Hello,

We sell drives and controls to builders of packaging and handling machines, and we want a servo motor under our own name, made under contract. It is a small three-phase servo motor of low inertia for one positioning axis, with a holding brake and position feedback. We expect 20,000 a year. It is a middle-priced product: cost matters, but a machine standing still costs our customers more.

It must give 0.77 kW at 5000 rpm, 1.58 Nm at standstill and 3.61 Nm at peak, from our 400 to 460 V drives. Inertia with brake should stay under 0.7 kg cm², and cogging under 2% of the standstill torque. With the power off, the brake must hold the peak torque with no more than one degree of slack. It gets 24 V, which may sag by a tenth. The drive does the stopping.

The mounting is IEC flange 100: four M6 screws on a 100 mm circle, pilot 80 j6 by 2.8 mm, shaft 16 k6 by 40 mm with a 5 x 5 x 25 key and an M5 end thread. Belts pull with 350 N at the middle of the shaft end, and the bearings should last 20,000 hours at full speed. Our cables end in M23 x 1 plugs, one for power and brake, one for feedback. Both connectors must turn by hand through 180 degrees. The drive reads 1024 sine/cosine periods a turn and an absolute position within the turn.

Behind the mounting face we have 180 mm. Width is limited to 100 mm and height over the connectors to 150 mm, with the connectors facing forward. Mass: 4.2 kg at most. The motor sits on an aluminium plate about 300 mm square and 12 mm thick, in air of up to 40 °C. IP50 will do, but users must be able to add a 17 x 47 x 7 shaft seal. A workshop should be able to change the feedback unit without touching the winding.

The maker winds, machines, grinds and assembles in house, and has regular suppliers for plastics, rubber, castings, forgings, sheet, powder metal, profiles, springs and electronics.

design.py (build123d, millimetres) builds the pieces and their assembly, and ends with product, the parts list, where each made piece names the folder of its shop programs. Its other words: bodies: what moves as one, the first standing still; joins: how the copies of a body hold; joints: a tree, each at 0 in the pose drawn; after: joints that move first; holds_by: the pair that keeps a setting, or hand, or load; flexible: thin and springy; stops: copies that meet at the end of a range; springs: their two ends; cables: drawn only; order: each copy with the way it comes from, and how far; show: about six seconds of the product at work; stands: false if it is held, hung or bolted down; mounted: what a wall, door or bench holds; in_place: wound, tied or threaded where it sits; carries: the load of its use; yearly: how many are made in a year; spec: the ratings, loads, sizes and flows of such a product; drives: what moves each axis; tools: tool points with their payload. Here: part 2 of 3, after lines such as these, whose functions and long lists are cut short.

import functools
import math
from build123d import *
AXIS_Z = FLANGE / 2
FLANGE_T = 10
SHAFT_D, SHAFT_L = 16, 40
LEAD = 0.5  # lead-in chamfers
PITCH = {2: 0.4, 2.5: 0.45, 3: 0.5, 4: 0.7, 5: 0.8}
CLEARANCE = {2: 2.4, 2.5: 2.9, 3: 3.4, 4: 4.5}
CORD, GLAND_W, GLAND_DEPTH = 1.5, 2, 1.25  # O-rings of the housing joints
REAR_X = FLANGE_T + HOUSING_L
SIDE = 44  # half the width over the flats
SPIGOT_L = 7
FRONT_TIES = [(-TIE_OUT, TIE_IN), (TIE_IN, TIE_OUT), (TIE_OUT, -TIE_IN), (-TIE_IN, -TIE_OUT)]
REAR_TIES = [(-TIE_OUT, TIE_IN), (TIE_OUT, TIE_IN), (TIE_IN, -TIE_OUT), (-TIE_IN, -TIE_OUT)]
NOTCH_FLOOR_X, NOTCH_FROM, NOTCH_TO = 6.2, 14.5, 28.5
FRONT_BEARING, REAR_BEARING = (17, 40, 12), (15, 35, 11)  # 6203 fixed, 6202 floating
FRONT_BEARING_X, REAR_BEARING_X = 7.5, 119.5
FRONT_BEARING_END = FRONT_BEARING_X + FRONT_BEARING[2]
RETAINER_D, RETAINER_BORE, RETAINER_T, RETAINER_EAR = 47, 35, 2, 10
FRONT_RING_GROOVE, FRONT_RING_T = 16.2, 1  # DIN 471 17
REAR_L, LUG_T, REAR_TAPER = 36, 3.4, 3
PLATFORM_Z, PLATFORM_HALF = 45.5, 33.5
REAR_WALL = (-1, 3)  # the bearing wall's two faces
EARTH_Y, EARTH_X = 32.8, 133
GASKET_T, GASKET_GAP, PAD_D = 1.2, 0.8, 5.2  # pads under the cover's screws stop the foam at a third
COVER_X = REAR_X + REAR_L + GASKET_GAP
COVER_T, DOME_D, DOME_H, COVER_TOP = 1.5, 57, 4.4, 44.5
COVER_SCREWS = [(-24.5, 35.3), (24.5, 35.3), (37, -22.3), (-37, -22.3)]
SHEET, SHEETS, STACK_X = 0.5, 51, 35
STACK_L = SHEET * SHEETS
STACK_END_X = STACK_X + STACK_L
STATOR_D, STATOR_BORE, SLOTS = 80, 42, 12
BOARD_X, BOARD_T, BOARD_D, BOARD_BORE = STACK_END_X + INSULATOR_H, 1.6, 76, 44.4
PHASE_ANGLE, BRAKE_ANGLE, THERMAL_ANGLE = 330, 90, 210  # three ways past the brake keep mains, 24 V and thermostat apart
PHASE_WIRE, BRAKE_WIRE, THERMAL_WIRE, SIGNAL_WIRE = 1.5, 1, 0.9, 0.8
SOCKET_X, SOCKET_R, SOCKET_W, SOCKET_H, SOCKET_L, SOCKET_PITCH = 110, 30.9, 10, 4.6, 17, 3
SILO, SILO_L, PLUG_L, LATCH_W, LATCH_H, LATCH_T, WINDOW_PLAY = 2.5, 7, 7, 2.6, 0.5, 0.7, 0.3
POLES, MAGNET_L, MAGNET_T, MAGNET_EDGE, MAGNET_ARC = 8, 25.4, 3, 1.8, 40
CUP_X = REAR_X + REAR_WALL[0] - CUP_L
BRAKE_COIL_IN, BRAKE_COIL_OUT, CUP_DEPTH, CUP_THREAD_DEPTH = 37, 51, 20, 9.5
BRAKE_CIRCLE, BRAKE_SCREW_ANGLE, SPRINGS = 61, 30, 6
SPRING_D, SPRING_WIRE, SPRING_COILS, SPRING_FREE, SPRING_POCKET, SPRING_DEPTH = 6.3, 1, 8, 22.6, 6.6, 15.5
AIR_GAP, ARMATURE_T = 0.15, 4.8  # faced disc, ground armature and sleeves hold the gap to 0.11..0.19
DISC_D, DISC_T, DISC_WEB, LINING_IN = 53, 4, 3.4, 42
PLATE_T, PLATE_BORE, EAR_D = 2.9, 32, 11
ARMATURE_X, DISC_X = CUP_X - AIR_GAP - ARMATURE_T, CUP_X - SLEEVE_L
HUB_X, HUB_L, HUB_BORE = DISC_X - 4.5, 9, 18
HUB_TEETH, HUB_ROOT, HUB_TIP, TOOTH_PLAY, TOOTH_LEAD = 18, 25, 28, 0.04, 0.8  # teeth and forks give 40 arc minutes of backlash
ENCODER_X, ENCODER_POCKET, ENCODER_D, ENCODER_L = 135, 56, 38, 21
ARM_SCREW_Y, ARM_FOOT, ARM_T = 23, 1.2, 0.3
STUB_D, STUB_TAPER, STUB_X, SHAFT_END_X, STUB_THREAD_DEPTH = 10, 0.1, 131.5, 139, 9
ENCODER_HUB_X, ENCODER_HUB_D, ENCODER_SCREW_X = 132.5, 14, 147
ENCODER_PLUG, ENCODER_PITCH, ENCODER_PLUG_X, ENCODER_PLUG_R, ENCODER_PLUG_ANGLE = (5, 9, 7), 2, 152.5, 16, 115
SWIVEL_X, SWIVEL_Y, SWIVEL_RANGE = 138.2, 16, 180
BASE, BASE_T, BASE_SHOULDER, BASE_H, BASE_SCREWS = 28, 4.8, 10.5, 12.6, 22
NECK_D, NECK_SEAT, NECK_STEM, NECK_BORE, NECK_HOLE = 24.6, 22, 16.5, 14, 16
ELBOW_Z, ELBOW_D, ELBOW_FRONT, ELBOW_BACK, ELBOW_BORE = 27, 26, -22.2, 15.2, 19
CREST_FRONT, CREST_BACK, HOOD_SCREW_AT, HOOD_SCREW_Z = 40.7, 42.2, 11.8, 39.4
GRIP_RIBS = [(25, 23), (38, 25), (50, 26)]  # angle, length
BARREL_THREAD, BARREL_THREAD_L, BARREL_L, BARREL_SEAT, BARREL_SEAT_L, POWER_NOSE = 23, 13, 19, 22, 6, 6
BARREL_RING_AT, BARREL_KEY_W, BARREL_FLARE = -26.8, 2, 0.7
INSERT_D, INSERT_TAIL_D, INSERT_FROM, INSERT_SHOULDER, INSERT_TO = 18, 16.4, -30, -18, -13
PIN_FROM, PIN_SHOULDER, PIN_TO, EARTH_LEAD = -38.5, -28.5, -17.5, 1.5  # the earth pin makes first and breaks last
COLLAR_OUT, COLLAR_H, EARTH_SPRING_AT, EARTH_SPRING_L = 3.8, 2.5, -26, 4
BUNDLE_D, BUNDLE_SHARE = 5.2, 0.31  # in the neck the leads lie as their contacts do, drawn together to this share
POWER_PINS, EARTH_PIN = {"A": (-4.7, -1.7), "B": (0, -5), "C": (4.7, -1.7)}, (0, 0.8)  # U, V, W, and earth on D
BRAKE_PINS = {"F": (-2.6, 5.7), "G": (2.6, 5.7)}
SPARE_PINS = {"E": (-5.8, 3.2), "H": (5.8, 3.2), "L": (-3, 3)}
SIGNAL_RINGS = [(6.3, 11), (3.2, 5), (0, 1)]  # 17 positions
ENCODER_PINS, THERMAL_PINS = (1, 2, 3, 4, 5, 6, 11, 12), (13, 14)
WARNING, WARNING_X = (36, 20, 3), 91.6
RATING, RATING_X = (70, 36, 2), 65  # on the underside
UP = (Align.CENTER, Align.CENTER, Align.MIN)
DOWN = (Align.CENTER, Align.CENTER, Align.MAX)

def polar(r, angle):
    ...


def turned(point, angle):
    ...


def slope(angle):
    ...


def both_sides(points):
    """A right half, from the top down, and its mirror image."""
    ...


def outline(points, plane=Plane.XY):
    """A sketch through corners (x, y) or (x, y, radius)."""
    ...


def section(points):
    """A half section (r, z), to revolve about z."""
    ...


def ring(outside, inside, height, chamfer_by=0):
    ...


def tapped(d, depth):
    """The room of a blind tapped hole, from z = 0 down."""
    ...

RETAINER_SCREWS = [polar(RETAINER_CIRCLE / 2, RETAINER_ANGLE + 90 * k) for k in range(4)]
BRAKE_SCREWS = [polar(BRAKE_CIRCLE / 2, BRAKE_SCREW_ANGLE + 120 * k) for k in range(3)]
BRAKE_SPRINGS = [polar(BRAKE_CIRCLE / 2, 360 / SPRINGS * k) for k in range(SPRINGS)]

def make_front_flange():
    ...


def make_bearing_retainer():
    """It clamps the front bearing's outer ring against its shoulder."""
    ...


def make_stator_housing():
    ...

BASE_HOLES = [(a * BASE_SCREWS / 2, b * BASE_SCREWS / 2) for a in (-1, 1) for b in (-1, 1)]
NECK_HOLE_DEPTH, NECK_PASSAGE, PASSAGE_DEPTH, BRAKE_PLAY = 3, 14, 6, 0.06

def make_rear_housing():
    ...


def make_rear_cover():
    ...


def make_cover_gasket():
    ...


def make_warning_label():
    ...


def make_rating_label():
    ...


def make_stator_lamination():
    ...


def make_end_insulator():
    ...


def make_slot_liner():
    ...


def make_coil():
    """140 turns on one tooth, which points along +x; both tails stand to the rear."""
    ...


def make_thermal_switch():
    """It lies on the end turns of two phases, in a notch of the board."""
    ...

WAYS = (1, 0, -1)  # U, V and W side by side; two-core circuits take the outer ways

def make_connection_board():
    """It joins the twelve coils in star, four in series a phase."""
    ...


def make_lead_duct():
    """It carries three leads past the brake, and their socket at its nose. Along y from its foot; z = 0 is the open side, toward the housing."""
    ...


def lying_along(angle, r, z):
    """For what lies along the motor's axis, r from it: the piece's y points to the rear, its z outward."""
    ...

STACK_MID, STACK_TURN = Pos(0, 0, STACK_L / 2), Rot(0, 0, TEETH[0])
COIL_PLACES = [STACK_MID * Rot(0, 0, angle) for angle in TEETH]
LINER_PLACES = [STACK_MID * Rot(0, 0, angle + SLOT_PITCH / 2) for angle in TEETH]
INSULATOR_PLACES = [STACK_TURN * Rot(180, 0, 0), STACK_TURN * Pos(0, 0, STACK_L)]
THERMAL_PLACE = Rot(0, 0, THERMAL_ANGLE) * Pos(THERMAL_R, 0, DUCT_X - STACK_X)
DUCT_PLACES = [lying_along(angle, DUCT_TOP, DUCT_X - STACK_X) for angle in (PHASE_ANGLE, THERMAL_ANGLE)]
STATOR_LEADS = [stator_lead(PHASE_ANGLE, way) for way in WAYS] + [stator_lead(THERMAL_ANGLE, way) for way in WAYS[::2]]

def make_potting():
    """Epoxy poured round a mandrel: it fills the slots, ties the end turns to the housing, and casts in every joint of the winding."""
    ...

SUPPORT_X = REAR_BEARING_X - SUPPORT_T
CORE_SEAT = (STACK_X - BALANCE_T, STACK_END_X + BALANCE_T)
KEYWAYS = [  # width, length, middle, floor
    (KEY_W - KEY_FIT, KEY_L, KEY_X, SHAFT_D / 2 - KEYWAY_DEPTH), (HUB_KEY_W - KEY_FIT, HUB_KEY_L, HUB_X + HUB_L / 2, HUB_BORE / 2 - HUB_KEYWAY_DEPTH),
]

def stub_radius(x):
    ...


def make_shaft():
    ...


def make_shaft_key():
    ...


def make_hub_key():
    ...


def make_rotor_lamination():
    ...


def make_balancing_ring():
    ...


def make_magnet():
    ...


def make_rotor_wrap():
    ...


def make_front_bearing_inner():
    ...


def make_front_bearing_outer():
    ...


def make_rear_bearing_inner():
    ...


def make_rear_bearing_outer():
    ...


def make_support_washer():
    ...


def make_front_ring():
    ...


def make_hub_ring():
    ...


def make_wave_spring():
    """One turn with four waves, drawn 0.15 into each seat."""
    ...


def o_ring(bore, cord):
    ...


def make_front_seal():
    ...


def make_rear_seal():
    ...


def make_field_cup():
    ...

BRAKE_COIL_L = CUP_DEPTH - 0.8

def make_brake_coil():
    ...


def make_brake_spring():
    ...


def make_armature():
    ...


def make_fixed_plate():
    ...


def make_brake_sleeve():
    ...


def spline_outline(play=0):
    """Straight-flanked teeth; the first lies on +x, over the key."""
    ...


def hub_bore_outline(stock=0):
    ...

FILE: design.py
def tooth_lead_in():
    """What the punch leaves off the teeth at the end that enters the disc."""
    root, tip = HUB_ROOT / 2 + 0.2, HUB_TIP / 2
    with BuildPart() as part:
        revolve(section([(root, HUB_L), (tip + 1, HUB_L), (tip + 1, HUB_L - TOOTH_LEAD), (tip - 0.2, HUB_L - TOOTH_LEAD)]), Axis.Z)
    return part.part


def make_brake_hub():
    with BuildPart() as part:
        extrude(spline_outline(), amount=HUB_L)
        extrude(hub_bore_outline(), amount=HUB_L, mode=Mode.SUBTRACT)
        add(tooth_lead_in(), mode=Mode.SUBTRACT)
    return part.part


def friction_disc_blank(stock, play):
    """The web dishes toward the teeth on both sides, and so leads the hub in."""
    rim, lining, web, face = DISC_D / 2, LINING_IN / 2, DISC_WEB / 2, DISC_T / 2 + stock
    half = [(0, web - LEAD), (HUB_ROOT / 2 - 0.3, web - LEAD), (HUB_TIP / 2 + LEAD, web), (lining - 0.3, web), (lining + stock, face), (rim - 0.1 * face, face)]
    with BuildPart() as part:
        revolve(section([*half, (rim, 0), *[(r, -z) for r, z in reversed(half)]]), Axis.Z)
        extrude(spline_outline(play), amount=DISC_T, both=True, mode=Mode.SUBTRACT)
    return part.part


def make_friction_disc():
    return friction_disc_blank(0, TOOTH_PLAY)


# ================================================================ Encoder and inner plugs
ARM_X = ENCODER_X + ARM_FOOT + ARM_T
ENCODER_BODY_X = ARM_X + ARM_FOOT
ARM_RIVETS = [(0, way * (ENCODER_D / 2 - 3)) for way in (1, -1)]


def make_torque_arm():
    """A leaf that is stiff in turning and gives 0.5 along the shaft: feet on the housing at the sides, rivets in the encoder above and below."""
    with BuildPart() as part:
        with BuildSketch(Plane.XY.offset(ARM_FOOT)):
            Circle(ENCODER_D / 2)
            SlotCenterToCenter(2 * ARM_SCREW_Y, 7)
            Circle(ENCODER_D / 2 - 6, mode=Mode.SUBTRACT)
        extrude(amount=ARM_T)
        with Locations((ARM_SCREW_Y, 0), (-ARM_SCREW_Y, 0)):
            Cylinder(3.2, ARM_FOOT, align=UP)
            Hole(CLEARANCE[3] / 2)
    return part.part


def encoder_plug_outline(play):
    """The plug's section, with the rib that keys it."""
    x, y = (size / 2 + play for size in ENCODER_PLUG[:2])
    return outline([(-x, -y), (x, -y), (x, 1 - play), (x + 0.6, 1 - play), (x + 0.6, 2 + play), (x, 2 + play), (x, y), (-x, y)])


def in_encoder_socket(z):
    return Rot(0, 0, ENCODER_PLUG_ANGLE) * Plane((ENCODER_PLUG_R, 0, z), x_dir=(0, 0, -1), z_dir=(1, 0, 0)).location


def make_encoder():
    """Its case, which holds bearings, code disc, regulated lamp, sensor and board, aligned by its maker."""
    with BuildPart() as part:
        add(ring(ENCODER_D, ENCODER_HUB_D + 0.2, ENCODER_L, LEAD))
        with Locations(*ARM_RIVETS):
            Cylinder(2, ARM_FOOT, align=DOWN)
        with BuildSketch(Plane(in_encoder_socket(ENCODER_PLUG_X - ENCODER_BODY_X))):
            add(encoder_plug_outline(-0.015))  # tight: the friction lock
        extrude(amount=ENCODER_PLUG[2], mode=Mode.SUBTRACT)
    return part.part


def make_encoder_hub():
    length, floor, head = (x - ENCODER_HUB_X for x in (ENCODER_BODY_X + ENCODER_L, SHAFT_END_X + 1, ENCODER_SCREW_X))
    r, hole = ENCODER_HUB_D / 2, CLEARANCE[3] / 2
    with BuildPart() as part:
        revolve(section([
            (stub_radius(ENCODER_HUB_X) + 0.3, 0), (r, 0), (r, length), (3.25, length), (3.25, head), (hole, head), (hole, floor),
            (stub_radius(SHAFT_END_X + 1), floor), (stub_radius(ENCODER_HUB_X + 0.3), 0.3),
        ]), Axis.Z)
    return part.part


def make_encoder_plug():
    with BuildPart() as part:
        extrude(encoder_plug_outline(0), amount=ENCODER_PLUG[2])
    return part.part


def silos(keyed, play):
    """Each contact has a chamber of its own. Another one is bevelled in each pair, so that no plug enters a wrong socket."""
    a = SILO / 2 + play
    with BuildSketch(Plane.XZ.offset(-SOCKET_L)) as sketch:
        for way in WAYS:
            corner = [(a, 0.4 + play), (0.4 + play, a)] if way == keyed else [(a, a)]
            with Locations((way * SOCKET_PITCH, 0)):
                add(outline([(-a, -a), (a, -a), *corner, (-a, a)]))
    return sketch.sketch


def socket(keyed):
    """Along y from the end where its leads enter; the latch's ramp is underneath."""
    under = -SOCKET_H / 2
    with BuildPart() as part:
        with BuildSketch(Plane.XZ):
            RectangleRounded(SOCKET_W, SOCKET_H, 0.6)
        extrude(amount=-SOCKET_L)
        chamfer(part.edges().group_by(Axis.Y)[-1], 0.3)
        extrude(outline([(SOCKET_L - 3, under), (SOCKET_L - 3, under - LATCH_H), (SOCKET_L - 2.4, under - LATCH_H), (SOCKET_L - 1, under)], Plane.YZ), amount=LATCH_W / 2, both=True)
        extrude(silos(keyed, 0.03), amount=SILO_L + 0.2, dir=(0, -1, 0), mode=Mode.SUBTRACT)
    return part.part


def plug(keyed):
    """As it sits in its socket."""
    under, back, catch = -SOCKET_H / 2, SOCKET_L + PLUG_L, SOCKET_L - 3.05
    arm = under - LATCH_H - 0.05
    latch = [(back, under), (back, arm - LATCH_T), (catch - 2, arm - LATCH_T), (catch - 2, arm), (catch - 0.7, under - 0.05), (catch, under - 0.05), (catch, arm), (back - 2, arm), (back - 2, under)]
    with BuildPart() as part:
        with BuildSketch(Plane.XZ.offset(-SOCKET_L)):
            RectangleRounded(SOCKET_W, SOCKET_H, 0.6)
        extrude(amount=-PLUG_L)
        extrude(silos(keyed, 0), amount=SILO_L, dir=(0, -1, 0))
        extrude(outline(latch, Plane.YZ), amount=LATCH_W / 2, both=True)
    return part.part


def make_phase_socket():
    return socket(1)


def make_phase_plug():
    return plug(1)


def make_brake_socket():
    return socket(0)


def make_brake_plug():
    return plug(0)


def make_thermal_socket():
    return socket(-1)


def make_thermal_plug():
    return plug(-1)


# ================================================================ Receptacles; the barrel points along -x
def make_receptacle_base():
    with BuildPart() as part:
        with BuildSketch():
            RectangleRounded(BASE, BASE, 1.5)
        extrude(amount=BASE_H)
        collar = NECK_D / 2 + 0.7
        revolve(section([(0, 0), (20, 0), (20, BASE_T), (16.5, BASE_T), (14.5, BASE_SHOULDER), (collar, BASE_SHOULDER), (collar, BASE_H), (0, BASE_H)]), Axis.Z, mode=Mode.INTERSECT)
        with Locations(Rot(0, 0, 243) * Pos(collar, 0, BASE_SHOULDER - 1)):  # stop lug
            Box(2, 3.5, BASE_H - BASE_SHOULDER + 1, align=UP)
        with Locations(*[(x, y, BASE_T) for x, y in BASE_HOLES]):
            Cylinder(2.8, BASE_H, align=UP, mode=Mode.SUBTRACT)
            Hole(CLEARANCE[2.5] / 2)
        # neck seat and seal groove
        stem = NECK_STEM / 2 + 0.05
        revolve(section([(0, 0), (stem + 1, 0), (stem + 1, 1.5), (stem, 1.5), (stem, 3), (NECK_SEAT / 2, 3), (NECK_SEAT / 2, BASE_H), (0, BASE_H)]), Axis.Z, mode=Mode.SUBTRACT)
        revolve(section([(10, 0), (12, 0), (12, 1.2), (10, 1.2)]), Axis.Z, mode=Mode.SUBTRACT)
    return part.part


def make_base_seal():
    return o_ring(20, CORD)


def make_neck_seal():
    return o_ring(19.5, CORD)


def make_friction_sleeve():
    """Squeezed between neck and base, it keeps the elbow where it is set."""
    return ring(NECK_SEAT, NECK_STEM - 0.4, 4)


def make_neck_grommet():
    """It lines the way through the platform. Its slit membrane lets the plugs through and closes on the leads, so that swivelling doesn't pull on them."""
    head, skirt, floor = NECK_HOLE / 2, NECK_PASSAGE / 2, LEAD - PASSAGE_DEPTH
    with BuildPart() as part:
        revolve(section([
            (skirt - 0.9, 0, 0.4), (head, 0), (head, -NECK_HOLE_DEPTH, 0.4), (skirt, -NECK_HOLE_DEPTH), (skirt, floor, 0.4),
            (BUNDLE_D / 2, floor), (BUNDLE_D / 2, floor + 1), (skirt - 0.9, floor + 1),
        ]), Axis.Z)
        with Locations(*[Location((0, 0, floor), (0, 0, a)) for a in (0, 90)]):
            Box(2 * skirt - 2, 0.3, 1, align=UP, mode=Mode.SUBTRACT)
    return part.part


@functools.cache
def elbow_body():
    r, under = ELBOW_D / 2, BASE_H + 0.5
    across = lambda x: Plane.YZ.offset(x)
    with BuildPart() as part:
        with BuildSketch(across(ELBOW_FRONT)):
            with Locations((0, ELBOW_Z)):
                Circle(r)
        extrude(amount=ELBOW_BACK - ELBOW_FRONT)
        # crest, keel and spine
        loft([outline(both_sides([(3.9, top, 1), (7.5, ELBOW_Z + 9.5)]), across(x)) for x, top in ((ELBOW_FRONT, CREST_FRONT), (ELBOW_BACK, CREST_BACK))], ruled=True)
        extrude(outline(both_sides([(6, ELBOW_Z - 10), (3, under, 1)]), across(ELBOW_FRONT)), amount=12)
        with Locations((ELBOW_BACK, 0, under)):
            Box(8, 16, ELBOW_Z + 9 - under, align=(Align.MAX, Align.CENTER, Align.MIN))
        tail = [(ELBOW_FRONT, r + 1), (5.3, r + 1), (11.3, 5, 2), (ELBOW_BACK, 4.5, 3)]
        extrude(outline(tail + [(x, -y, *f) for x, y, *f in reversed(tail)]), amount=2 * ELBOW_Z, mode=Mode.INTERSECT)
        with Locations((0, 0, BASE_H)):
            Cylinder(NECK_D / 2, ELBOW_Z - BASE_H, align=UP)
        # grip ribs, spanner flats, a flat on each side of the neck, and the crest's dimple and panel
        for angle, length in GRIP_RIBS:
            with BuildSketch(across(ELBOW_FRONT + 2.5)):
                with Locations(*[(way * polar(r - 0.2, angle)[0], ELBOW_Z + polar(r - 0.2, angle)[1]) for way in (1, -1)]):
                    Circle(0.6)
            extrude(amount=length)
        for way in (1, -1):
            with BuildSketch(Plane.XZ.offset(way * (r - 0.8))):
                with Locations((-10.3, ELBOW_Z)):
                    RectangleRounded(7, 8.4, 2)
            extrude(amount=way, mode=Mode.SUBTRACT)
            with Locations((0, way * (NECK_D / 2 + 0.6), BASE_H + 2)):
                Box(NECK_D / 2, 2, ELBOW_Z - BASE_H - 6.5, align=UP, mode=Mode.SUBTRACT)
        with BuildSketch(Plane((ELBOW_FRONT, 0, CREST_FRONT), x_dir=(ELBOW_BACK - ELBOW_FRONT, 0, CREST_BACK - CREST_FRONT), z_dir=(CREST_FRONT - CREST_BACK, 0, ELBOW_BACK - ELBOW_FRONT))):
            with Locations((4, 0)):
                SlotOverall(3.4, 2.4)
            with Locations((25.5, 0)):
                RectangleRounded(11, 4.4, 0.6)
        extrude(amount=0.4, both=True, mode=Mode.SUBTRACT)
        # way for the wires
        with BuildSketch(across(ELBOW_FRONT)):
            with Locations((0, ELBOW_Z)):
                Circle(ELBOW_BORE / 2)
        extrude(amount=NECK_BORE / 2 + 0.5 - ELBOW_FRONT, mode=Mode.SUBTRACT)
        Cylinder(NECK_BORE / 2, ELBOW_Z, align=UP, mode=Mode.SUBTRACT)
    return part.part


def elbow_seam(gap=0):
    """All that lies under and behind the slanted seam between neck and hood."""
    seam = [(-13.6, BASE_H + gap), (6.3, 32.5 + gap), (10, 32.5), (14.5, 38), (20, 44 + gap)]
    with BuildPart() as part:
        extrude(outline([(-13.6, 0), *seam, (20, 0)], Plane.XZ), amount=ELBOW_D, both=True)
    return part.part


def make_elbow_neck():
    stem, seat, bore = NECK_STEM / 2, NECK_SEAT / 2 - 0.05, NECK_BORE / 2
    with BuildPart() as part:
        add(elbow_body())
        add(elbow_seam(), mode=Mode.INTERSECT)
        # stem with seal groove, its lip rolled under the base
        revolve(section([
            (bore, BASE_H), (bore, 0.4), (stem + 0.9, 0.4), (stem + 0.9, 1.45), (stem, 1.45), (stem, 7.2), (seat, 7.2),
            (seat, 9), (9.75, 9), (9.75, 11), (seat, 11), (seat, BASE_H),
        ]), Axis.Z)
        with Locations((HOOD_SCREW_AT, 0, HOOD_SCREW_Z)):
            add(tapped(2, 11), mode=Mode.SUBTRACT)
    return part.part


def barrel_foot():
    """The barrel's end is flared behind a shoulder of the hood, and a lug keeps it from turning."""
    r = BARREL_SEAT / 2
    with BuildPart() as part:
        revolve(section([(0, 0), (r, 0), (r, BARREL_SEAT_L - 2), (r + BARREL_FLARE, BARREL_SEAT_L - 1.6), (r + BARREL_FLARE, BARREL_SEAT_L), (0, BARREL_SEAT_L)]), Axis.Z)
        Box(3, r + 0.5, 3, align=(Align.CENTER, Align.MIN, Align.MIN))
    return part.part


def make_elbow_hood():
    with BuildPart() as part:
        add(elbow_body())
        with BuildSketch(Plane.YZ.offset(ELBOW_FRONT), mode=Mode.PRIVATE) as land:  # under the seam's groove the hood shuts on the neck
            with Locations((0, ELBOW_Z)):
                Circle(ELBOW_D / 2 - 1)
        inside = extrude(land.sketch, amount=ELBOW_BACK - ELBOW_FRONT, mode=Mode.PRIVATE) + Cylinder(NECK_D / 2 - 3, ELBOW_Z, align=UP, mode=Mode.PRIVATE)
        add([elbow_seam(), elbow_seam(0.3) - inside], mode=Mode.SUBTRACT)
        with Locations(Plane((ELBOW_FRONT, 0, ELBOW_Z), x_dir=(0, 1, 0), z_dir=(1, 0, 0))):
            add(barrel_foot(), mode=Mode.SUBTRACT)
        with Locations((HOOD_SCREW_AT, 0, HOOD_SCREW_Z)):
            Cylinder(2.05, 5, align=UP, mode=Mode.SUBTRACT)
            Hole(CLEARANCE[2] / 2)
    return part.part


def barrel(nose):
    """M23 x 1 with quick-lock flats, along z from its mouth; a power barrel has a plain nose."""
    r, end = BARREL_THREAD / 2, BARREL_L + BARREL_SEAT_L
    groove, face, shoulder = (x - ELBOW_FRONT + BARREL_L for x in (BARREL_RING_AT, INSERT_FROM, INSERT_SHOULDER))
    crests = [p for z in range(max(nose, 1), BARREL_THREAD_L) for p in ((r - 0.1, z), (r, z + 0.5))]  # the thread's turns as shallow rings
    with BuildPart() as part:
        revolve(section([
            (0, 0), (r - 0.9, 0), (r - 0.55, 0.4), *[(r - 0.55, nose - 0.5)] * bool(nose), *crests, (r, groove - 1.1), (10.5, groove - 1.1), (10.5, groove + 1.1),
            (r, groove + 1.1), (r, groove + 1.8), (r - 0.3, groove + 1.8), (r - 0.3, groove + 2.2), (r, groove + 2.2), (r, BARREL_L), (0, BARREL_L),
        ]), Axis.Z)
        with Locations((0, 0, BARREL_L)):
            add(barrel_foot())
        # the insert's seat, and the key that turns plug and insert onto the pins
        tail = INSERT_TAIL_D / 2
        revolve(section([(0, 0), (9.8, 0), (9.8, face + 1), (INSERT_D / 2, face + 1.5), (INSERT_D / 2, shoulder), (tail + 0.1, shoulder), (tail + 0.1, end), (0, end)]), Axis.Z, mode=Mode.SUBTRACT)
        with Locations((0, tail, 1)):
            Box(BARREL_KEY_W, 1.8, shoulder - 1, align=(Align.CENTER, Align.MIN, Align.MIN))
        with Locations(*[Rot(0, 0, a) * Pos(r + 0.3, 0, 0) for a in (3, 48, 132, 177, 270)]):
            Box(2, 3, groove - 1.1, align=UP, mode=Mode.SUBTRACT)
    return part.part


def make_feedback_barrel():
    return barrel(0)


def make_power_barrel():
    return barrel(POWER_NOSE)


def make_barrel_ring():
    return o_ring(21, 2)


SIGNAL_PINS = dict(enumerate([polar(r, 90 + 360 * k / count) for r, count in SIGNAL_RINGS for k in range(count)], 1))


def contact_carrier(cavities, collars=()):
    """Along z from its face. The crimps lie deep in chambers, and mains pins stand in collars."""
    shoulder, length, seat = (x - INSERT_FROM for x in (INSERT_SHOULDER, INSERT_TO, PIN_SHOULDER))
    with BuildPart() as part:
        Cylinder(INSERT_D / 2 + 0.01, shoulder, align=UP)
        Cylinder(INSERT_TAIL_D / 2 - 0.05, length, align=UP)
        with Locations((0, INSERT_TAIL_D / 2 - 0.03)):
            Box(BARREL_KEY_W + 0.1, 2, shoulder, align=(Align.CENTER, Align.MIN, Align.MIN), mode=Mode.SUBTRACT)
        for place in collars:
            with Locations(place):
                Cylinder(COLLAR_OUT / 2, COLLAR_H, align=DOWN)
        for pin, body, places in cavities:
            with Locations(*[(x, y, seat) for x, y in places]):
                Hole(pin / 2)
                Cylinder(body / 2, length, align=UP, mode=Mode.SUBTRACT)
    return part.part


def make_power_insert():
    """From a phase pin to any other metal: 3.3 through the air and 6.5 along the surface, at the least."""
    mains = [*POWER_PINS.values(), EARTH_PIN]
    with BuildPart() as part:
        add(contact_carrier([(2, 2.8, mains), (1, 1.6, [*BRAKE_PINS.values(), *SPARE_PINS.values()])], mains))
        with Locations((*EARTH_PIN, EARTH_SPRING_AT - INSERT_FROM)):
            Box(BARREL_KEY_W - 0.2, INSERT_D, EARTH_SPRING_L, align=(Align.CENTER, Align.MIN, Align.MIN), mode=Mode.SUBTRACT)
    return part.part


def make_earth_spring():
    """It bonds the shell to the earth pin: a U of strip, drawn 0.15 into the pin and into the barrel's key."""
    low, high, strip, length = EARTH_PIN[1] + 2.8 / 2 - 0.15, INSERT_TAIL_D / 2 + 0.15, 0.3, EARTH_SPRING_L - 0.2
    bend = [(low, length), (low, 0, 1), (high, 0, 1), (high, length), (high - strip, length), (high - strip, strip, 1 - strip), (low + strip, strip, 1 - strip), (low + strip, length)]
    with BuildPart() as part:
        extrude(outline(bend, Plane.YZ), amount=BARREL_KEY_W / 2 - 0.15, both=True)
    return part.part


def make_feedback_insert():
    return contact_carrier([(1, 1.6, SIGNAL_PINS.values())])


def contact(d, body, ahead=0):
    """A turned crimp pin, along z from the plane of the pins' tips."""
    length, nose = PIN_TO - PIN_FROM, PIN_SHOULDER - PIN_FROM
    with BuildPart() as part:
        revolve(section([(0, -ahead), (d / 4, -ahead), (d / 2, d / 2 - ahead), (d / 2, nose), (body / 2 + 0.01, nose), (body / 2 + 0.01, length), (0, length)]), Axis.Z)
    return part.part


def make_power_pin():
    return contact(2, 2.8)


def make_earth_pin():
    return contact(2, 2.8, EARTH_LEAD)


def make_signal_pin():
    return contact(1, 1.6)


LUG_SHEET, LUG_L, LUG_ANGLE, LOCK_WASHER_T = 0.8, 11, 112, 0.5


def make_earth_lug():
    with BuildPart() as part:
        with BuildSketch():
            Circle(4)
            Rectangle(LUG_L - 4, 3, align=(Align.MIN, Align.CENTER))
            Circle(4.3 / 2, mode=Mode.SUBTRACT)
        extrude(amount=LUG_SHEET)
        with BuildSketch(Plane.YZ.offset(LUG_L - 5)):
            with Locations((0, 1.7)):
                Circle(1.6)
        extrude(amount=5)
    return part.part


def make_earth_washer():
    return ring(8, 4.3, LOCK_WASHER_T)


# ================================================================ Screws
def shank(d, length):
    return [(d / 2, 0), (d / 2, 0.12 * d - length), (0.38 * d, -length), (0, -length)]


def cap_screw(d, length):
    """ISO 4762."""
    head, key_size = {2: (3.8, 1.5), 2.5: (4.5, 2), 3: (5.5, 2.5), 4: (7, 3)}[d]
    with BuildPart() as part:
        revolve(section([(0, d), (head / 2 - d / 10, d), (head / 2, 0.9 * d), (head / 2, 0), *shank(d, length)]), Axis.Z)
        with BuildSketch(Plane.XY.offset(d)):
            RegularPolygon(key_size / 2, 6, major_radius=False)
        extrude(amount=-0.55 * d, mode=Mode.SUBTRACT)
    return part.part


def pan_screw(d, length):
    """ISO 7045."""
    head, height = {3: (5.6, 2.4), 4: (8, 3.1)}[d]
    with BuildPart() as part:
        revolve(section([(0, height), (head / 2, height, 0.55 * height), (head / 2, 0), *shank(d, length)]), Axis.Z)
        with BuildSketch(Plane.XY.offset(height)):
            Rectangle(0.55 * head, 0.13 * head)
            Rectangle(0.13 * head, 0.55 * head)
        extrude(amount=-0.55 * height, mode=Mode.SUBTRACT)
    return part.part


def make_housing_screw():
    return cap_screw(4, 12)


def make_brake_mounting_screw():
    return cap_screw(4, 12)


def make_brake_plate_screw():
    return cap_screw(4, 20)


def make_encoder_screw():
    return cap_screw(3, 16)


def make_torque_arm_screw():
    return cap_screw(3, 8)


def make_retainer_screw():
    return cap_screw(3, 12)


def make_receptacle_screw():
    return cap_screw(2.5, 8)


def make_hood_screw():
    return cap_screw(2, 10)


def make_cover_screw():
    return pan_screw(3, 6)


def make_earth_screw():
    return pan_screw(4, 6)


# ================================================================ Assembly
def at(x, y=0, z=0):
    """On the shaft axis at station x, or beside it: the piece's z points to the rear, its y up."""
    return Plane((x, y, AXIS_Z + z), x_dir=(0, 1, 0), z_dir=(1, 0, 0)).location


def swivel(way):
    """-1: the feedback receptacle, on the near side; 1: power and brake."""
    return Pos(SWIVEL_X, way * SWIVEL_Y, AXIS_Z + PLATFORM_Z)


def in_barrel(way, x, y=0, z=0):
    return at(SWIVEL_X + x, way * SWIVEL_Y + y, PLATFORM_Z + ELBOW_Z + z)


def in_way(angle):
    """Where a socket and its plug lie."""
    return at(SOCKET_X) * lying_along(angle, SOCKET_R, 0)


FLIP = Rot(180, 0, 0)
FEEDBACK, POWER = -1, 1
BOTH = (FEEDBACK, POWER)
STACK_MID_X = STACK_X + STACK_L / 2
SMALL_PINS = [(FEEDBACK, SIGNAL_PINS[n]) for n in ENCODER_PINS + THERMAL_PINS] + [(POWER, p) for p in BRAKE_PINS.values()]

if __name__ == "__main__":
    stator_lamination, rotor_lamination, magnet, balancing_ring = make_stator_lamination(), make_rotor_lamination(), make_magnet(), make_balancing_ring()
    housing_screw, brake_spring, brake_sleeve = make_housing_screw(), make_brake_spring(), make_brake_sleeve()
    base, neck, hood, signal_pin, power_pin = make_receptacle_base(), make_elbow_neck(), make_elbow_hood(), make_signal_pin(), make_power_pin()
    assembly = Compound(children=[
        at(0) * make_front_flange(),  # Front flange-1
        at(FLANGE_T) * make_stator_housing(),  # Stator housing-1
        at(REAR_X) * make_rear_housing(),  # Rear housing-1
        at(COVER_X - GASKET_T) * make_cover_gasket(),  # Cover gasket-1
        at(COVER_X) * make_rear_cover(),  # Rear cover-1
        at(FLANGE_T + SPIGOT_L / 2) * make_front_seal(),  # Front seal-1
        at(REAR_X - SPIGOT_L / 2) * make_rear_seal(),  # Rear seal-1
        *[at(NOTCH_FLOOR_X, *p) * FLIP * housing_screw for p in FRONT_TIES],  # Housing screw
        *[at(REAR_X + LUG_T, *p) * housing_screw for p in REAR_TIES],  # Housing screw
        *[at(COVER_X + COVER_T, *p) * make_cover_screw() for p in COVER_SCREWS],  # Cover screw
        Pos(WARNING_X, -SIDE, AXIS_Z) * Rot(90, 0, 0) * make_warning_label(),  # Warning label-1
        Pos(RATING_X, 0, AXIS_Z - SIDE) * FLIP * make_rating_label(),  # Rating label-1
        *[at(STACK_X + SHEET * k) * STACK_TURN * stator_lamination for k in range(SHEETS)],  # Stator lamination
        *[at(STACK_X) * place * make_end_insulator() for place in INSULATOR_PLACES],  # End insulator
        *[at(STACK_X) * place * make_slot_liner() for place in LINER_PLACES],  # Slot liner
        *[at(STACK_X) * place * make_coil() for place in COIL_PLACES],  # Stator coil
        at(STACK_X) * THERMAL_PLACE * make_thermal_switch(),  # Thermal switch-1
        at(BOARD_X) * make_connection_board(),  # Connection board-1
        *[at(STACK_X) * place * make_lead_duct() for place in DUCT_PLACES],  # Lead duct
        at(STACK_X) * make_potting(),  # Potting-1
        in_way(PHASE_ANGLE) * make_phase_socket(),  # Phase socket-1
        in_way(PHASE_ANGLE) * make_phase_plug(),  # Phase plug-1
        in_way(THERMAL_ANGLE) * make_thermal_socket(),  # Thermal socket-1
        in_way(THERMAL_ANGLE) * make_thermal_plug(),  # Thermal plug-1
        in_way(BRAKE_ANGLE) * make_brake_socket(),  # Brake socket-1
        in_way(BRAKE_ANGLE) * make_brake_plug(),  # Brake plug-1
        at(0) * make_shaft(),  # Shaft-1
        at(KEYWAYS[0][2], KEYWAYS[0][3]) * make_shaft_key(),  # Shaft key-1
        *[at(x) * balancing_ring for x in (CORE_SEAT[0], STACK_END_X)],  # Balancing ring
        *[at(STACK_X + SHEET * k) * rotor_lamination for k in range(SHEETS)],  # Rotor lamination
        *[at(STACK_MID_X) * Rot(0, 0, 360 / POLES * k) * magnet for k in range(POLES)],  # Magnet
        at(STACK_MID_X - MAGNET_L / 2) * make_rotor_wrap(),  # Rotor wrap-1
        at(FRONT_BEARING_X) * make_front_bearing_inner(),  # Front bearing inner-1
        at(FRONT_BEARING_X) * make_front_bearing_outer(),  # Front bearing outer-1
        at(SUPPORT_X) * make_support_washer(),  # Support washer-1
        at(REAR_BEARING_X) * make_rear_bearing_inner(),  # Rear bearing inner-1
        at(REAR_BEARING_X) * make_rear_bearing_outer(),  # Rear bearing outer-1
        at(FRONT_BEARING_END) * make_bearing_retainer(),  # Bearing retainer-1
        *[at(FRONT_BEARING_END + RETAINER_T, *p) * make_retainer_screw() for p in RETAINER_SCREWS],  # Retainer screw
        at(FRONT_BEARING_X - FRONT_RING_T) * make_front_ring(),  # Front retaining ring-1
        at(HUB_X + HUB_L) * make_hub_ring(),  # Hub retaining ring-1
        at(REAR_BEARING_X + REAR_BEARING[2]) * make_wave_spring(),  # Wave spring-1
        at(KEYWAYS[1][2], KEYWAYS[1][3]) * make_hub_key(),  # Hub key-1
        at(HUB_X) * make_brake_hub(),  # Brake hub-1
        at(DISC_X + DISC_T / 2) * make_friction_disc(),  # Friction disc-1
        at(CUP_X) * make_field_cup(),  # Field cup-1
        at(CUP_X + CUP_DEPTH - BRAKE_COIL_L) * make_brake_coil(),  # Brake coil-1
        *[at(CUP_X - AIR_GAP, *p) * brake_spring for p in BRAKE_SPRINGS],  # Brake spring
        at(ARMATURE_X) * make_armature(),  # Armature-1
        *[at(DISC_X, *p) * brake_sleeve for p in BRAKE_SCREWS],  # Brake sleeve
        at(DISC_X - PLATE_T) * make_fixed_plate(),  # Fixed plate-1
        *[at(DISC_X - PLATE_T, *p) * FLIP * make_brake_plate_screw() for p in BRAKE_SCREWS],  # Brake plate screw
        *[at(REAR_X + REAR_WALL[1], *p) * make_brake_mounting_screw() for p in BRAKE_SCREWS],  # Brake mounting screw
        at(EARTH_X, EARTH_Y) * Rot(0, 0, LUG_ANGLE) * make_earth_lug(),  # Earth lug-1
        at(EARTH_X + LUG_SHEET, EARTH_Y) * make_earth_washer(),  # Earth washer-1
        at(EARTH_X + LUG_SHEET + LOCK_WASHER_T, EARTH_Y) * make_earth_screw(),  # Earth screw-1
        at(ENCODER_BODY_X) * make_encoder(),  # Encoder-1
        at(ENCODER_HUB_X) * make_encoder_hub(),  # Encoder hub-1
        at(ENCODER_X) * make_torque_arm(),  # Torque arm-1
        *[at(ARM_X, way * ARM_SCREW_Y) * make_torque_arm_screw() for way in (-1, 1)],  # Torque arm screw
        at(ENCODER_SCREW_X) * make_encoder_screw(),  # Encoder screw-1
        at(0) * in_encoder_socket(ENCODER_PLUG_X) * make_encoder_plug(),  # Encoder plug-1
        *[swivel(way) * base for way in BOTH],  # Receptacle base
        *[swivel(way) * Pos(0, 0, 1.2 - CORD / 2) * make_base_seal() for way in BOTH],  # Base seal
        *[swivel(way) * Pos(0, 0, 3) * make_friction_sleeve() for way in BOTH],  # Friction sleeve
        *[swivel(way) * Pos(0, 0, 10) * make_neck_seal() for way in BOTH],  # Neck seal
        *[swivel(way) * neck for way in BOTH],  # Elbow neck
        *[swivel(way) * make_neck_grommet() for way in BOTH],  # Neck grommet
        *[swivel(way) * hood for way in BOTH],  # Elbow hood
        *[swivel(way) * Pos(HOOD_SCREW_AT, 0, HOOD_SCREW_Z) * make_hood_screw() for way in BOTH],  # Hood screw
        *[swivel(way) * Pos(*p, BASE_T) * make_receptacle_screw() for way in BOTH for p in BASE_HOLES],  # Receptacle screw

        in_barrel(FEEDBACK, ELBOW_FRONT - BARREL_L) * make_feedback_barrel(),  # Feedback barrel-1
        in_barrel(POWER, ELBOW_FRONT - BARREL_L) * make_power_barrel(),  # Power barrel-1
        *[in_barrel(way, BARREL_RING_AT) * make_barrel_ring() for way in BOTH],  # Barrel ring
        in_barrel(FEEDBACK, INSERT_FROM) * make_feedback_insert(),  # Feedback insert-1
        in_barrel(POWER, INSERT_FROM) * make_power_insert(),  # Power insert-1
        *[in_barrel(way, PIN_FROM, *p) * signal_pin for way, p in SMALL_PINS],  # Signal pin
        *[in_barrel(POWER, PIN_FROM, *p) * power_pin for p in POWER_PINS.values()],  # Power pin
        in_barrel(POWER, PIN_FROM, *EARTH_PIN) * make_earth_pin(),  # Earth pin-1
        in_barrel(POWER, EARTH_SPRING_AT + 0.1) * make_earth_spring(),  # Earth spring-1
    ])

# ================================================================ Wiring
def spot(x, y=0, z=0):
    return Vector(x, y, AXIS_Z + z)


def lead(d, finish, corners, elbow=None):
    """A wire through corners, each rounded to a little over three diameters. With an elbow, the last two corners and the end turn with it."""
    ways = [(b - a).normalized() for a, b in zip(corners, corners[1:])]
    points = [("frame", corners[0], ways[0])]
    for k, (corner, a, b) in enumerate(zip(corners[1:], ways, ways[1:]), 2):
        reach = 3.3 * d * slope(a.get_angle(b) / 2)
        body = elbow if elbow and k >= len(ways) - 1 else "frame"
        points += [(body, corner - a * reach, a), (body, corner + b * reach, b)]
    points.append((elbow or "frame", corners[-1], ways[-1]))
    return {"d": d, "finish": finish, "through": [[body, [round(v, 2) for v in p], [round(v, 3) for v in way]] for body, p, way in points]}


def to_pin(d, finish, corners, way, pin, rise_from):
    """The same, rising through a receptacle's neck to the tail of a contact."""
    x, y = SWIVEL_X + BUNDLE_SHARE * pin[1], way * SWIVEL_Y + BUNDLE_SHARE * pin[0]
    level = PLATFORM_Z + ELBOW_Z + pin[1]
    chamber = [spot(SWIVEL_X + along, way * SWIVEL_Y + pin[0], level) for along in (INSERT_TO + 2, PIN_TO)]
    return lead(d, finish, [*corners, spot(x, y, rise_from), spot(x, y, level), *chamber], "power elbow" if way == POWER else "feedback elbow")


def from_plug(angle, way, x, *loop):
    """Straight back from an inner plug to station x, then round by the (radius, angle) of the loop, whose slack serves swivel and unplugging."""
    place = turned((SOCKET_R, way * SOCKET_PITCH), angle)
    return [spot(SOCKET_X + SOCKET_L + PLUG_L, *place), spot(x, *place), *[spot(x, *polar(*p)) for p in loop]]


def from_encoder(row, way):
    back = ENCODER_PLUG_R + ENCODER_PLUG[2]
    return [spot(ENCODER_PLUG_X + (row - 0.5) * ENCODER_PITCH, *turned((r, (way - 1.5) * ENCODER_PITCH), ENCODER_PLUG_ANGLE)) for r in (back, back + 6 + row)]


PHASE_COLOURS, BRAKE_COLOURS = ("brown rubber", "black rubber", "blue rubber"), ("red rubber", "blue rubber")
SIGNAL_COLOURS = ["black", "white", "red", "white", "green", "white", "grey", "white"]
SIGNAL_RISES = (31, 35, 35, 33, 30, 27, 27, 31)  # they join the bundle at different heights
WIRING = [
    # stator and brake, to their sockets; the thermal switch's leads have reinforced insulation, tested at 4 kV
    *[lead(PHASE_WIRE, colour, [spot(x, y, z) for y, z, x in ends]) for ends, colour in zip(STATOR_LEADS, PHASE_COLOURS + ("yellow rubber",) * 2)],
    *[
        lead(BRAKE_WIRE, colour, [spot(x, -way * SOCKET_PITCH, z) for x, z in ((CUP_X + 8, BRAKE_COIL_OUT / 2 - 0.3), (CUP_X + 8, SOCKET_R), (SOCKET_X, SOCKET_R))])
        for way, colour in zip(WAYS[::2], BRAKE_COLOURS)
    ],
    # the receptacles' pigtails, from their plugs and the earth lug
    *[
        to_pin(PHASE_WIRE, colour, from_plug(PHASE_ANGLE, way, 145 - 3 * way, (30, 5), (28 - 2 * way, 42)), POWER, pin, 29 - 3 * way)
        for way, pin, colour in zip(WAYS, POWER_PINS.values(), PHASE_COLOURS)
    ],
    to_pin(PHASE_WIRE, "green rubber", [spot(EARTH_X + 1.7, EARTH_Y + polar(reach, LUG_ANGLE)[0], polar(reach, LUG_ANGLE)[1]) for reach in (LUG_L, LUG_L + 10)], POWER, EARTH_PIN, 31),
    *[
        to_pin(BRAKE_WIRE, colour, from_plug(BRAKE_ANGLE, way, 149 - way, (27, 62)), POWER, pin, 35 - way)
        for way, pin, colour in zip(WAYS[::2], BRAKE_PINS.values(), BRAKE_COLOURS)
    ],
    *[
        to_pin(THERMAL_WIRE, "yellow rubber", from_plug(THERMAL_ANGLE, way, 139 - way, (30, 175), (28, 138)), FEEDBACK, SIGNAL_PINS[pin], 31 + 2 * way)
        for way, pin in zip(WAYS[::2], THERMAL_PINS)
    ],
    *[
        to_pin(SIGNAL_WIRE, f"{colour} rubber", from_encoder(k % 2, k // 2), FEEDBACK, SIGNAL_PINS[pin], rise)
        for k, (pin, colour, rise) in enumerate(zip(ENCODER_PINS, SIGNAL_COLOURS, SIGNAL_RISES))
    ],
]


def copies(piece, count, first=1):
    return [f"{piece}-{n}" for n in range(first, first + count)]


def put(names, way, travel):
    return {"put": [names] if isinstance(names, str) else names, "from": list(way), "travel": travel}


FRONT, REAR, ABOVE, BELOW, FAR, NEAR = (-1, 0, 0), (1, 0, 0), (0, 0, 1), (0, 0, -1), (0, 1, 0), (0, -1, 0)
STATOR_SHEETS, ROTOR_SHEETS, MAGNETS = copies("Stator lamination", SHEETS), copies("Rotor lamination", SHEETS), copies("Magnet", POLES)
COILS, LINERS = copies("Stator coil", SLOTS), copies("Slot liner", SLOTS)
RECEPTACLES = {  # number, barrel, the insert's parts, contacts, the way it swings
    "feedback": (1, "Feedback barrel-1", ["Feedback insert-1"], copies("Signal pin", 10), FEEDBACK),
    "power": (2, "Power barrel-1", ["Power insert-1", "Earth spring-1"], [*copies("Signal pin", 2, 11), *copies("Power pin", 3), "Earth pin-1"], POWER),
}
CIRCUITS = ("Phase", "Brake", "Thermal")
FOOT = "M23 angled receptacle, swivel foot with flange 28, rotatable 180 degrees"
HOOD = "M23 x 1 angled receptacle, hood with its threaded and keyed barrel"
POWER_INSERT = "M23 connector insert, 9 positions, 630 V, with earth spring"
ENCODER = "optical motor feedback encoder, size 38, with its own bearings and torque arm, 1024 sine/cosine periods, single-turn absolute by RS-485, 7 to 12 V 80 mA, 125 C"
BLACK, BLACK_STEEL = "#1f1f23 paint", "blackened steel"
barrel_thread = lambda start: {"male": True, "d": BARREL_THREAD, "pitch": 1, "from": [0, 0, start], "to": [0, 0, BARREL_THREAD_L]}
tapped_hole = lambda d, start, end: {"male": False, "d": d, "pitch": PITCH[d], "from": start, "to": end}

product = {
    "name": "Low-inertia AC servo motor, frame 100, 0.77 kW, with holding brake",
    "yearly": 20000,
    "pieces": {
        "Front flange": {"folder": "front_flange", "material": "aluminium A380", "finish": BLACK},
        "Stator housing": {"folder": "stator_housing", "material": "aluminium 6063-T6", "finish": BLACK},
        "Rear housing": {"folder": "rear_housing", "material": "aluminium A380", "finish": BLACK},
        "Rear cover": {"folder": "rear_cover", "material": "aluminium A380", "finish": BLACK},
        "Cover gasket": {"folder": "cover_gasket", "material": "foam", "finish": "black rubber"},
        "Warning label": {"folder": "warning_label", "material": "PET", "finish": "white plastic"},
        "Rating label": {"folder": "rating_label", "material": "PET", "finish": "light grey plastic"},
        # both laminations are of fully annealed, insulated electrical sheet, EN 10106
        "Stator lamination": {"folder": "stator_lamination", "material": "electrical steel M400-50A", "finish": "steel"},
        "Rotor lamination": {"folder": "rotor_lamination", "material": "electrical steel M400-50A", "finish": "steel"},
        "End insulator": {"folder": "end_insulator", "material": "PBT-GF30 V0", "finish": "#e6dfc8 plastic"},
        "Connection board": {"folder": "connection_board", "material": "FR4", "finish": "green"},
        "Lead duct": {"folder": "lead_duct", "material": "PBT-GF30 V0", "finish": "#e6dfc8 plastic"},
        "Bearing retainer": {"folder": "bearing_retainer", "material": "mild steel S235", "finish": "zinc steel"},
        "Shaft": {"folder": "shaft", "material": "steel C45", "finish": "steel"},
        "Balancing ring": {"folder": "balancing_ring", "material": "aluminium 5052-H32", "finish": "aluminium"},
        "Field cup": {"folder": "field_cup", "material": "sintered steel", "finish": "blackened steel"},
        "Brake spring": {"folder": "brake_spring", "material": "spring steel", "finish": "steel"},
        "Armature": {"folder": "armature", "material": "mild steel S235", "finish": "nickel"},
        "Fixed plate": {"folder": "fixed_plate", "material": "mild steel S235", "finish": "nickel"},
        "Brake sleeve": {"folder": "brake_sleeve", "material": "sintered stainless steel", "finish": "stainless steel"},
        "Friction disc": {"folder": "friction_disc", "material": "bakelite", "finish": "#4a3b2c plastic"},
        "Brake hub": {"folder": "brake_hub", "material": "sintered steel", "finish": "blackened steel"},
        "Stator coil": {"bought": "enamelled copper wire 0.45 class H, 140 turns wound on the tooth, motor winding 460 V 1.7 A", "material": "copper", "finish": "copper", "grams": 17},
        "Slot liner": {"bought": "formed slot liner, aramid paper 0.25", "material": "card", "finish": "#e8dcb0 plastic", "grams": 0.25},
        "Potting": {"bought": "two-part epoxy potting resin, mineral filled, class H", "material": "resin", "finish": "#3a2f28 plastic", "grams": 105},
        "Thermal switch": {"bought": "bimetal thermal switch 155 C, normally closed, with reinforced insulation for 4 kV", "finish": "white plastic", "grams": 1},
        "Magnet": {"bought": "NdFeB crowned arc magnet N42SH 25.4 x 3, nickel plated", "finish": "nickel", "grams": 6.3},
        "Rotor wrap": {"bought": "glass fibre banding tape with epoxy, wound on", "material": "fabric", "finish": "#c9c08a plastic", "grams": 3},
        "Brake coil": {"bought": "potted brake magnet coil 24 V DC 12 W, 48 ohm", "material": "copper", "finish": "copper", "grams": 98},
        # both bearings are shielded and greased for life; balls and shields count to the rings
        "Front bearing inner": {"bought": "BEARING 6203"},
        "Front bearing outer": {"bought": "BEARING 6203"},
        "Rear bearing inner": {"bought": "BEARING 6202"},
        "Rear bearing outer": {"bought": "BEARING 6202"},
        "Front retaining ring": {"bought": "circlip DIN 471 17 x 1", "material": "spring steel", "finish": BLACK_STEEL, "flexible": True},
        "Hub retaining ring": {"bought": "circlip DIN 471 18 x 1.2", "material": "spring steel", "finish": BLACK_STEEL, "flexible": True},
        "Support washer": {"bought": "support washer DIN 988 S 15 x 21 x 1.5", "material": "spring steel", "finish": "steel"},
        "Wave spring": {"bought": "wave spring washer for a 35 mm bearing bore, 3 high when free, 90 N at 1.5", "material": "spring steel", "finish": "steel", "flexible": True},
        "Shaft key": {"bought": "parallel key DIN 6885 A 5 x 5 x 25", "material": "steel C45", "finish": "steel"},
        "Hub key": {"bought": "parallel key DIN 6885 A 4 x 4 x 8", "material": "steel C45", "finish": "steel"},
        "Front seal": {"bought": "ORING 78x1.5"},
        "Rear seal": {"bought": "ORING 76x1.5"},
        "Base seal": {"bought": "ORING 20x1.5"},
        "Neck seal": {"bought": FOOT, "material": "rubber FKM", "finish": "black rubber"},
        "Barrel ring": {"bought": "ORING 21x2"},
        "Neck grommet": {"bought": "push-through membrane grommet for a 14 mm hole, head 16, with strain relief for a bundle of 5, silicone", "material": "silicone", "finish": "#8a3324 rubber"},
        "Encoder": {"bought": ENCODER, "material": "aluminium 6061-T6", "finish": "aluminium", "grams": 60},
        "Encoder hub": {"bought": ENCODER, "material": "stainless steel 304", "finish": "stainless steel", "grams": 18},
        "Torque arm": {"bought": ENCODER, "material": "stainless spring steel 301", "finish": "stainless steel", "grams": 2},
        "Encoder plug": {"bought": "crimp plug, 2 x 4 ways at 2 mm, keyed, 125 C", "material": "PPS-GF40", "finish": "black plastic", "grams": 0.5},
        **{
            f"{circuit} {half.split()[0]}": {"bought": f"wire-to-wire {half}, 3 ways at 3 mm, coding {coding}, 600 V 8.5 A, 125 C", "material": "PA6 V0", "finish": "black plastic", "grams": 1}
            for circuit, coding in zip(CIRCUITS, "ABC")
            for half in ("socket", "plug with latch")
        },
        "Earth lug": {"bought": "crimp ring terminal M4, 0.5 to 1.5 mm2, for the earth wire", "material": "copper", "finish": "tin"},
        "Earth washer": {"bought": "serrated lock washer DIN 6798 A 4.3", "material": "spring steel", "finish": "zinc steel"},
        # each receptacle is one bought kit, listed here by its parts; its swivel stops are inside it
        "Receptacle base": {"bought": FOOT, "material": "zinc", "finish": BLACK},
        "Friction sleeve": {"bought": FOOT, "material": "TPU", "finish": "grey plastic"},
        "Elbow neck": {"bought": FOOT, "material": "zinc", "finish": BLACK, "threads": [tapped_hole(2, [HOOD_SCREW_AT, 0, 35], [HOOD_SCREW_AT, 0, HOOD_SCREW_Z - 11])]},
        "Elbow hood": {"bought": HOOD, "material": "zinc", "finish": BLACK},
        "Feedback barrel": {"bought": HOOD, "material": "brass C360", "finish": "nickel", "threads": [barrel_thread(1)]},
        "Power barrel": {"bought": HOOD, "material": "brass C360", "finish": "nickel", "threads": [barrel_thread(POWER_NOSE)]},
        "Feedback insert": {"bought": "M23 connector insert, 17 positions", "material": "PBT-GF30 V0", "finish": "black plastic"},
        "Power insert": {"bought": POWER_INSERT, "material": "PBT-GF30 V0", "finish": "#8c2420 plastic"},
        "Earth spring": {"bought": POWER_INSERT, "material": "phosphor bronze", "finish": "nickel", "flexible": True},
        "Signal pin": {"bought": "crimp contact pin 1 mm, 7 A", "material": "brass C360", "finish": "gold"},
        "Power pin": {"bought": "crimp contact pin 2 mm, 630 V 30 A", "material": "brass C360", "finish": "gold"},
        "Earth pin": {"bought": "crimp contact pin 2 mm, leading, for earth, 30 A", "material": "brass C360", "finish": "gold"},
        "Housing screw": {"bought": "ISO4762 M4x12", "finish": BLACK_STEEL},
        "Cover screw": {"bought": "ISO7045 M3x6", "finish": BLACK_STEEL},
        "Receptacle screw": {"bought": "ISO4762 M2.5x8", "finish": BLACK_STEEL},
        "Hood screw": {"bought": "ISO4762 M2x10", "finish": BLACK_STEEL},
        "Brake mounting screw": {"bought": "ISO4762 M4x12"},
        "Brake plate screw": {"bought": "ISO4762 M4x20"},
        "Retainer screw": {"bought": "ISO4762 M3x12"},
        "Torque arm screw": {"bought": "ISO4762 M3x8"},
        "Encoder screw": {"bought": "ISO4762 M3x16"},
        "Earth screw": {"bought": "ISO7045 M4x6"},
    },
    "bodies": {
        "frame": ["Stator housing-1"],
        "rotor": [  # the friction disc also slides on its hub, and frees itself from the plate when the brake lets go
            "Shaft-1", "Shaft key-1", *copies("Balancing ring", 2), *ROTOR_SHEETS, *MAGNETS, "Rotor wrap-1", "Front bearing inner-1", "Support washer-1", "Rear bearing inner-1",
            "Front retaining ring-1", "Hub retaining ring-1", "Hub key-1", "Brake hub-1", "Friction disc-1", "Encoder hub-1", "Encoder screw-1",
        ],
        "armature": ["Armature-1"],
        **{
            f"{name} elbow": [*(f"{piece}-{n}" for piece in ("Elbow neck", "Neck seal", "Elbow hood", "Hood screw", "Barrel ring")), barrel, *insert, *pins]
            for name, (n, barrel, insert, pins, _) in RECEPTACLES.items()
        },
    },
    "joins": [
        *[[a, b, "glue"] for a, b in zip(STATOR_SHEETS, STATOR_SHEETS[1:])],  # bonded in the die by dots of adhesive, so that no seam shorts the sheets
        *[[sheet, "Stator housing-1", "press"] for sheet in STATOR_SHEETS],  # the warmed housing shrinks on
        *[[piece, "Potting-1", "glue"] for piece in [*COILS, *LINERS, *copies("End insulator", 2), "Thermal switch-1", "Connection board-1", *copies("Lead duct", 2), "Stator housing-1"]],
        *[[coil, "Connection board-1", "solder"] for coil in COILS],  # high-melting solder, before potting
        ["Phase socket-1", "Lead duct-1", "glue"], ["Thermal socket-1", "Lead duct-2", "glue"], ["Brake socket-1", "Field cup-1", "glue"],
        *[[f"{circuit} plug-1", f"{circuit} socket-1", "snap"] for circuit in CIRCUITS],
        *[[a, b, "glue"] for a, b in zip(ROTOR_SHEETS, ROTOR_SHEETS[1:])],  # dots of adhesive from the die, cured on the stacking mandrel
        *[[piece, "Shaft-1", "press"] for piece in [*ROTOR_SHEETS, *copies("Balancing ring", 2)]],  # on a straight knurl, against the collar
        *[[piece, "Shaft-1", "press"] for piece in ["Shaft key-1", "Hub key-1", "Front bearing inner-1", "Rear bearing inner-1"]],
        ["Brake hub-1", "Shaft-1", "glue"],  # retaining compound takes up the key's play; a press fit would crack the sintered hub
        ["Encoder screw-1", "Shaft-1", "glue"],  # thread locker
        *[[screw, "Field cup-1", "glue"] for screw in copies("Brake plate screw", 3) + copies("Brake mounting screw", 3)],  # thread locker
        *[[magnet, other, "glue"] for magnet in MAGNETS for other in (ROTOR_SHEETS[SHEETS // 2], "Rotor wrap-1")],
        ["Front retaining ring-1", "Shaft-1", "snap"], ["Hub retaining ring-1", "Shaft-1", "snap"],
        ["Brake coil-1", "Field cup-1", "glue"],
        ["Encoder plug-1", "Encoder-1", "press"],  # a friction lock, pulled by hand once the cover is off
        *[[grommet, "Rear housing-1", "press"] for grommet in copies("Neck grommet", 2)],  # 0.5 larger when free, drawn as squeezed
        *[[name, "Stator housing-1", "glue"] for name in ("Warning label-1", "Rating label-1")],
        *[
            join
            for _, barrel, (insert, *_), pins, _ in RECEPTACLES.values()
            for join in ([insert, barrel, "press"], *[[pin, insert, "press"] for pin in pins])
        ],
    ],
    "joints": [
        {"name": "brake", "type": "slide", "on": "frame", "moves": "armature", "at": [ARMATURE_X, 0, AXIS_Z], "axis": REAR, "range": [0, AIR_GAP]},
        {"name": "shaft", "type": "hinge", "on": "frame", "moves": "rotor", "at": [0, 0, AXIS_Z], "axis": FRONT, "after": {"brake": AIR_GAP}},
        *[
            {
                "name": f"{name} swivel", "type": "hinge", "on": "frame", "moves": f"{name} elbow", "at": [SWIVEL_X, way * SWIVEL_Y, AXIS_Z + PLATFORM_Z],
                "axis": [0, 0, -way], "range": [0, SWIVEL_RANGE], "holds_by": [f"Friction sleeve-{n}", f"Elbow neck-{n}"],
            }
            for name, (n, *_, way) in RECEPTACLES.items()
        ],
    ],
    "stops": [{"joint": "brake", "at": 0, "between": ["Armature-1", "Friction disc-1"]}, {"joint": "brake", "at": AIR_GAP, "between": ["Armature-1", "Field cup-1"]}],
    # six springs of 59.4 N on two linings at a mean radius of 23.7: 5.1 N m at a friction of 0.30, and the rated 4.2 N m down to 0.25;
    # hot and at 21.6 V the coil pulls 570 N across the widest new gap of 0.19, and still 370 N across 0.30, the limit of wear
    "springs": [
        {"copy": name, "from": ["frame", [CUP_X + SPRING_DEPTH, y, AXIS_Z + z]], "to": ["armature", [CUP_X - AIR_GAP, y, AXIS_Z + z]]}
        for name, (y, z) in zip(copies("Brake spring", SPRINGS), BRAKE_SPRINGS)
    ],
    "drives": [
        # 560 turns a phase link 0.12 Wb: 0.72 N m an ampere cold and 0.66 warm, and 306 V at 5000 rpm
        # all twelve coils drive all eight magnets; rated is the stall torque, which falls to 1.47 N m at full speed
        {"joint": "shaft", "by": ["Stator coil-1", "Magnet-1"], "rated": 1.58, "peak": 3.61, "speed": 30000, "brake": True},
    ],
    "tools": [{"on": "Shaft-1", "at": [-SHAFT_L / 2, 0, AXIS_Z], "payload_kg": 35}],
    # Rails, all from the drive in its cabinet, which also holds the fuses, the stop circuit and the brake's suppressor:
    #   three phases, 460 V, 2.4 A stall and 7.1 A peak: power contacts A, B, C, by 0.5 mm2 ETFE leads and the phase plug to the connection board
    #   earth: power contact D, to its own screw in the rear housing, and by its spring to the elbow's shell; stator housing and flange
    #     are bonded by their machined end faces, which stay bare and are drawn together by four M4 a joint; so are platform and cover pads
    #   brake, 24 V 0.5 A, from the drive's brake output: power contacts F and G, by the brake plug to the coil
    #   encoder, 9 V 80 mA: feedback contacts 11 and 12, by the encoder plug; sine on 1 and 2, cosine on 3 and 4, RS-485 on 5 and 6
    #   thermal switch, to the drive's thermostat input: feedback contacts 13 and 14, by the thermal plug
    "cables": WIRING,
    "order": [
        {"group": "stator", "steps": [
            {"put": STATOR_SHEETS[:1]},
            *[put(sheet, REAR, 5) for sheet in STATOR_SHEETS[1:]],
            put("End insulator-1", FRONT, 10), put("End insulator-2", REAR, 10), put(LINERS, REAR, 40),
            {"put": COILS, "in_place": "wound"}, put("Thermal switch-1", REAR, 10), put("Connection board-1", REAR, 10),
            put(copies("Lead duct", 2), REAR, 10), put(["Phase socket-1", "Thermal socket-1"], REAR, 15),
        ]},
        {"group": "rotor", "steps": [
            {"put": ["Shaft-1"]},
            put("Balancing ring-1", REAR, 110),
            # the sheets are stacked on a keyed mandrel and bonded into one pack, which is pressed on in one stroke
            {"group": "core", "steps": [{"put": ROTOR_SHEETS[:1]}, *[put(sheet, REAR, 5) for sheet in ROTOR_SHEETS[1:]]]},
            put("@core", REAR, 110),
            put(MAGNETS, REAR, 110), put("Balancing ring-2", REAR, 85),
            {"put": ["Rotor wrap-1"], "in_place": "wound"},
            put("Hub key-1", FAR, 15), put("Brake hub-1", REAR, 65), put("Hub retaining ring-1", REAR, 55), put("Support washer-1", REAR, 25),
        ]},
        # The brake is built upright in the rear housing and left open, so that the hub enters a loose disc and centres it.
        # A sleeve backs the rear bearing's inner ring as the rotor is pressed in; only then do the plate's screws load the springs.
        {"group": "rear end", "steps": [
            {"put": ["Rear housing-1"]},
            put("Rear seal-1", FRONT, 10), put("Wave spring-1", FRONT, 25), put(["Rear bearing inner-1", "Rear bearing outer-1"], FRONT, 25),
            {"group": "magnet", "steps": [{"put": ["Field cup-1"]}, put("Brake coil-1", FRONT, 25), put("Brake socket-1", ABOVE, 10)]},
            put("@magnet", FRONT, 20), put(copies("Brake mounting screw", 3), REAR, 50),
            put(copies("Brake spring", SPRINGS), FRONT, 25), put("Armature-1", FRONT, 15), put(copies("Brake sleeve", 3), FRONT, 15),
            put("Friction disc-1", FRONT, 15), put("Fixed plate-1", FRONT, 15),
            put("@rotor", FRONT, 65), put(copies("Brake plate screw", 3), FRONT, 25),
        ]},
        {"group": "front end", "steps": [
            {"put": ["Front flange-1"]},
            put(["Front bearing inner-1", "Front bearing outer-1"], REAR, 20), put("Bearing retainer-1", REAR, 10), put(copies("Retainer screw", 4), REAR, 15), put("Front seal-1", REAR, 15),
        ]},
        {"put": ["Stator housing-1"]},
        put("@stator", FRONT, 125),  # a jig on the housing's tapped holes holds both sockets in place until the resin has set
        {"put": ["Potting-1"], "in_place": "poured"},
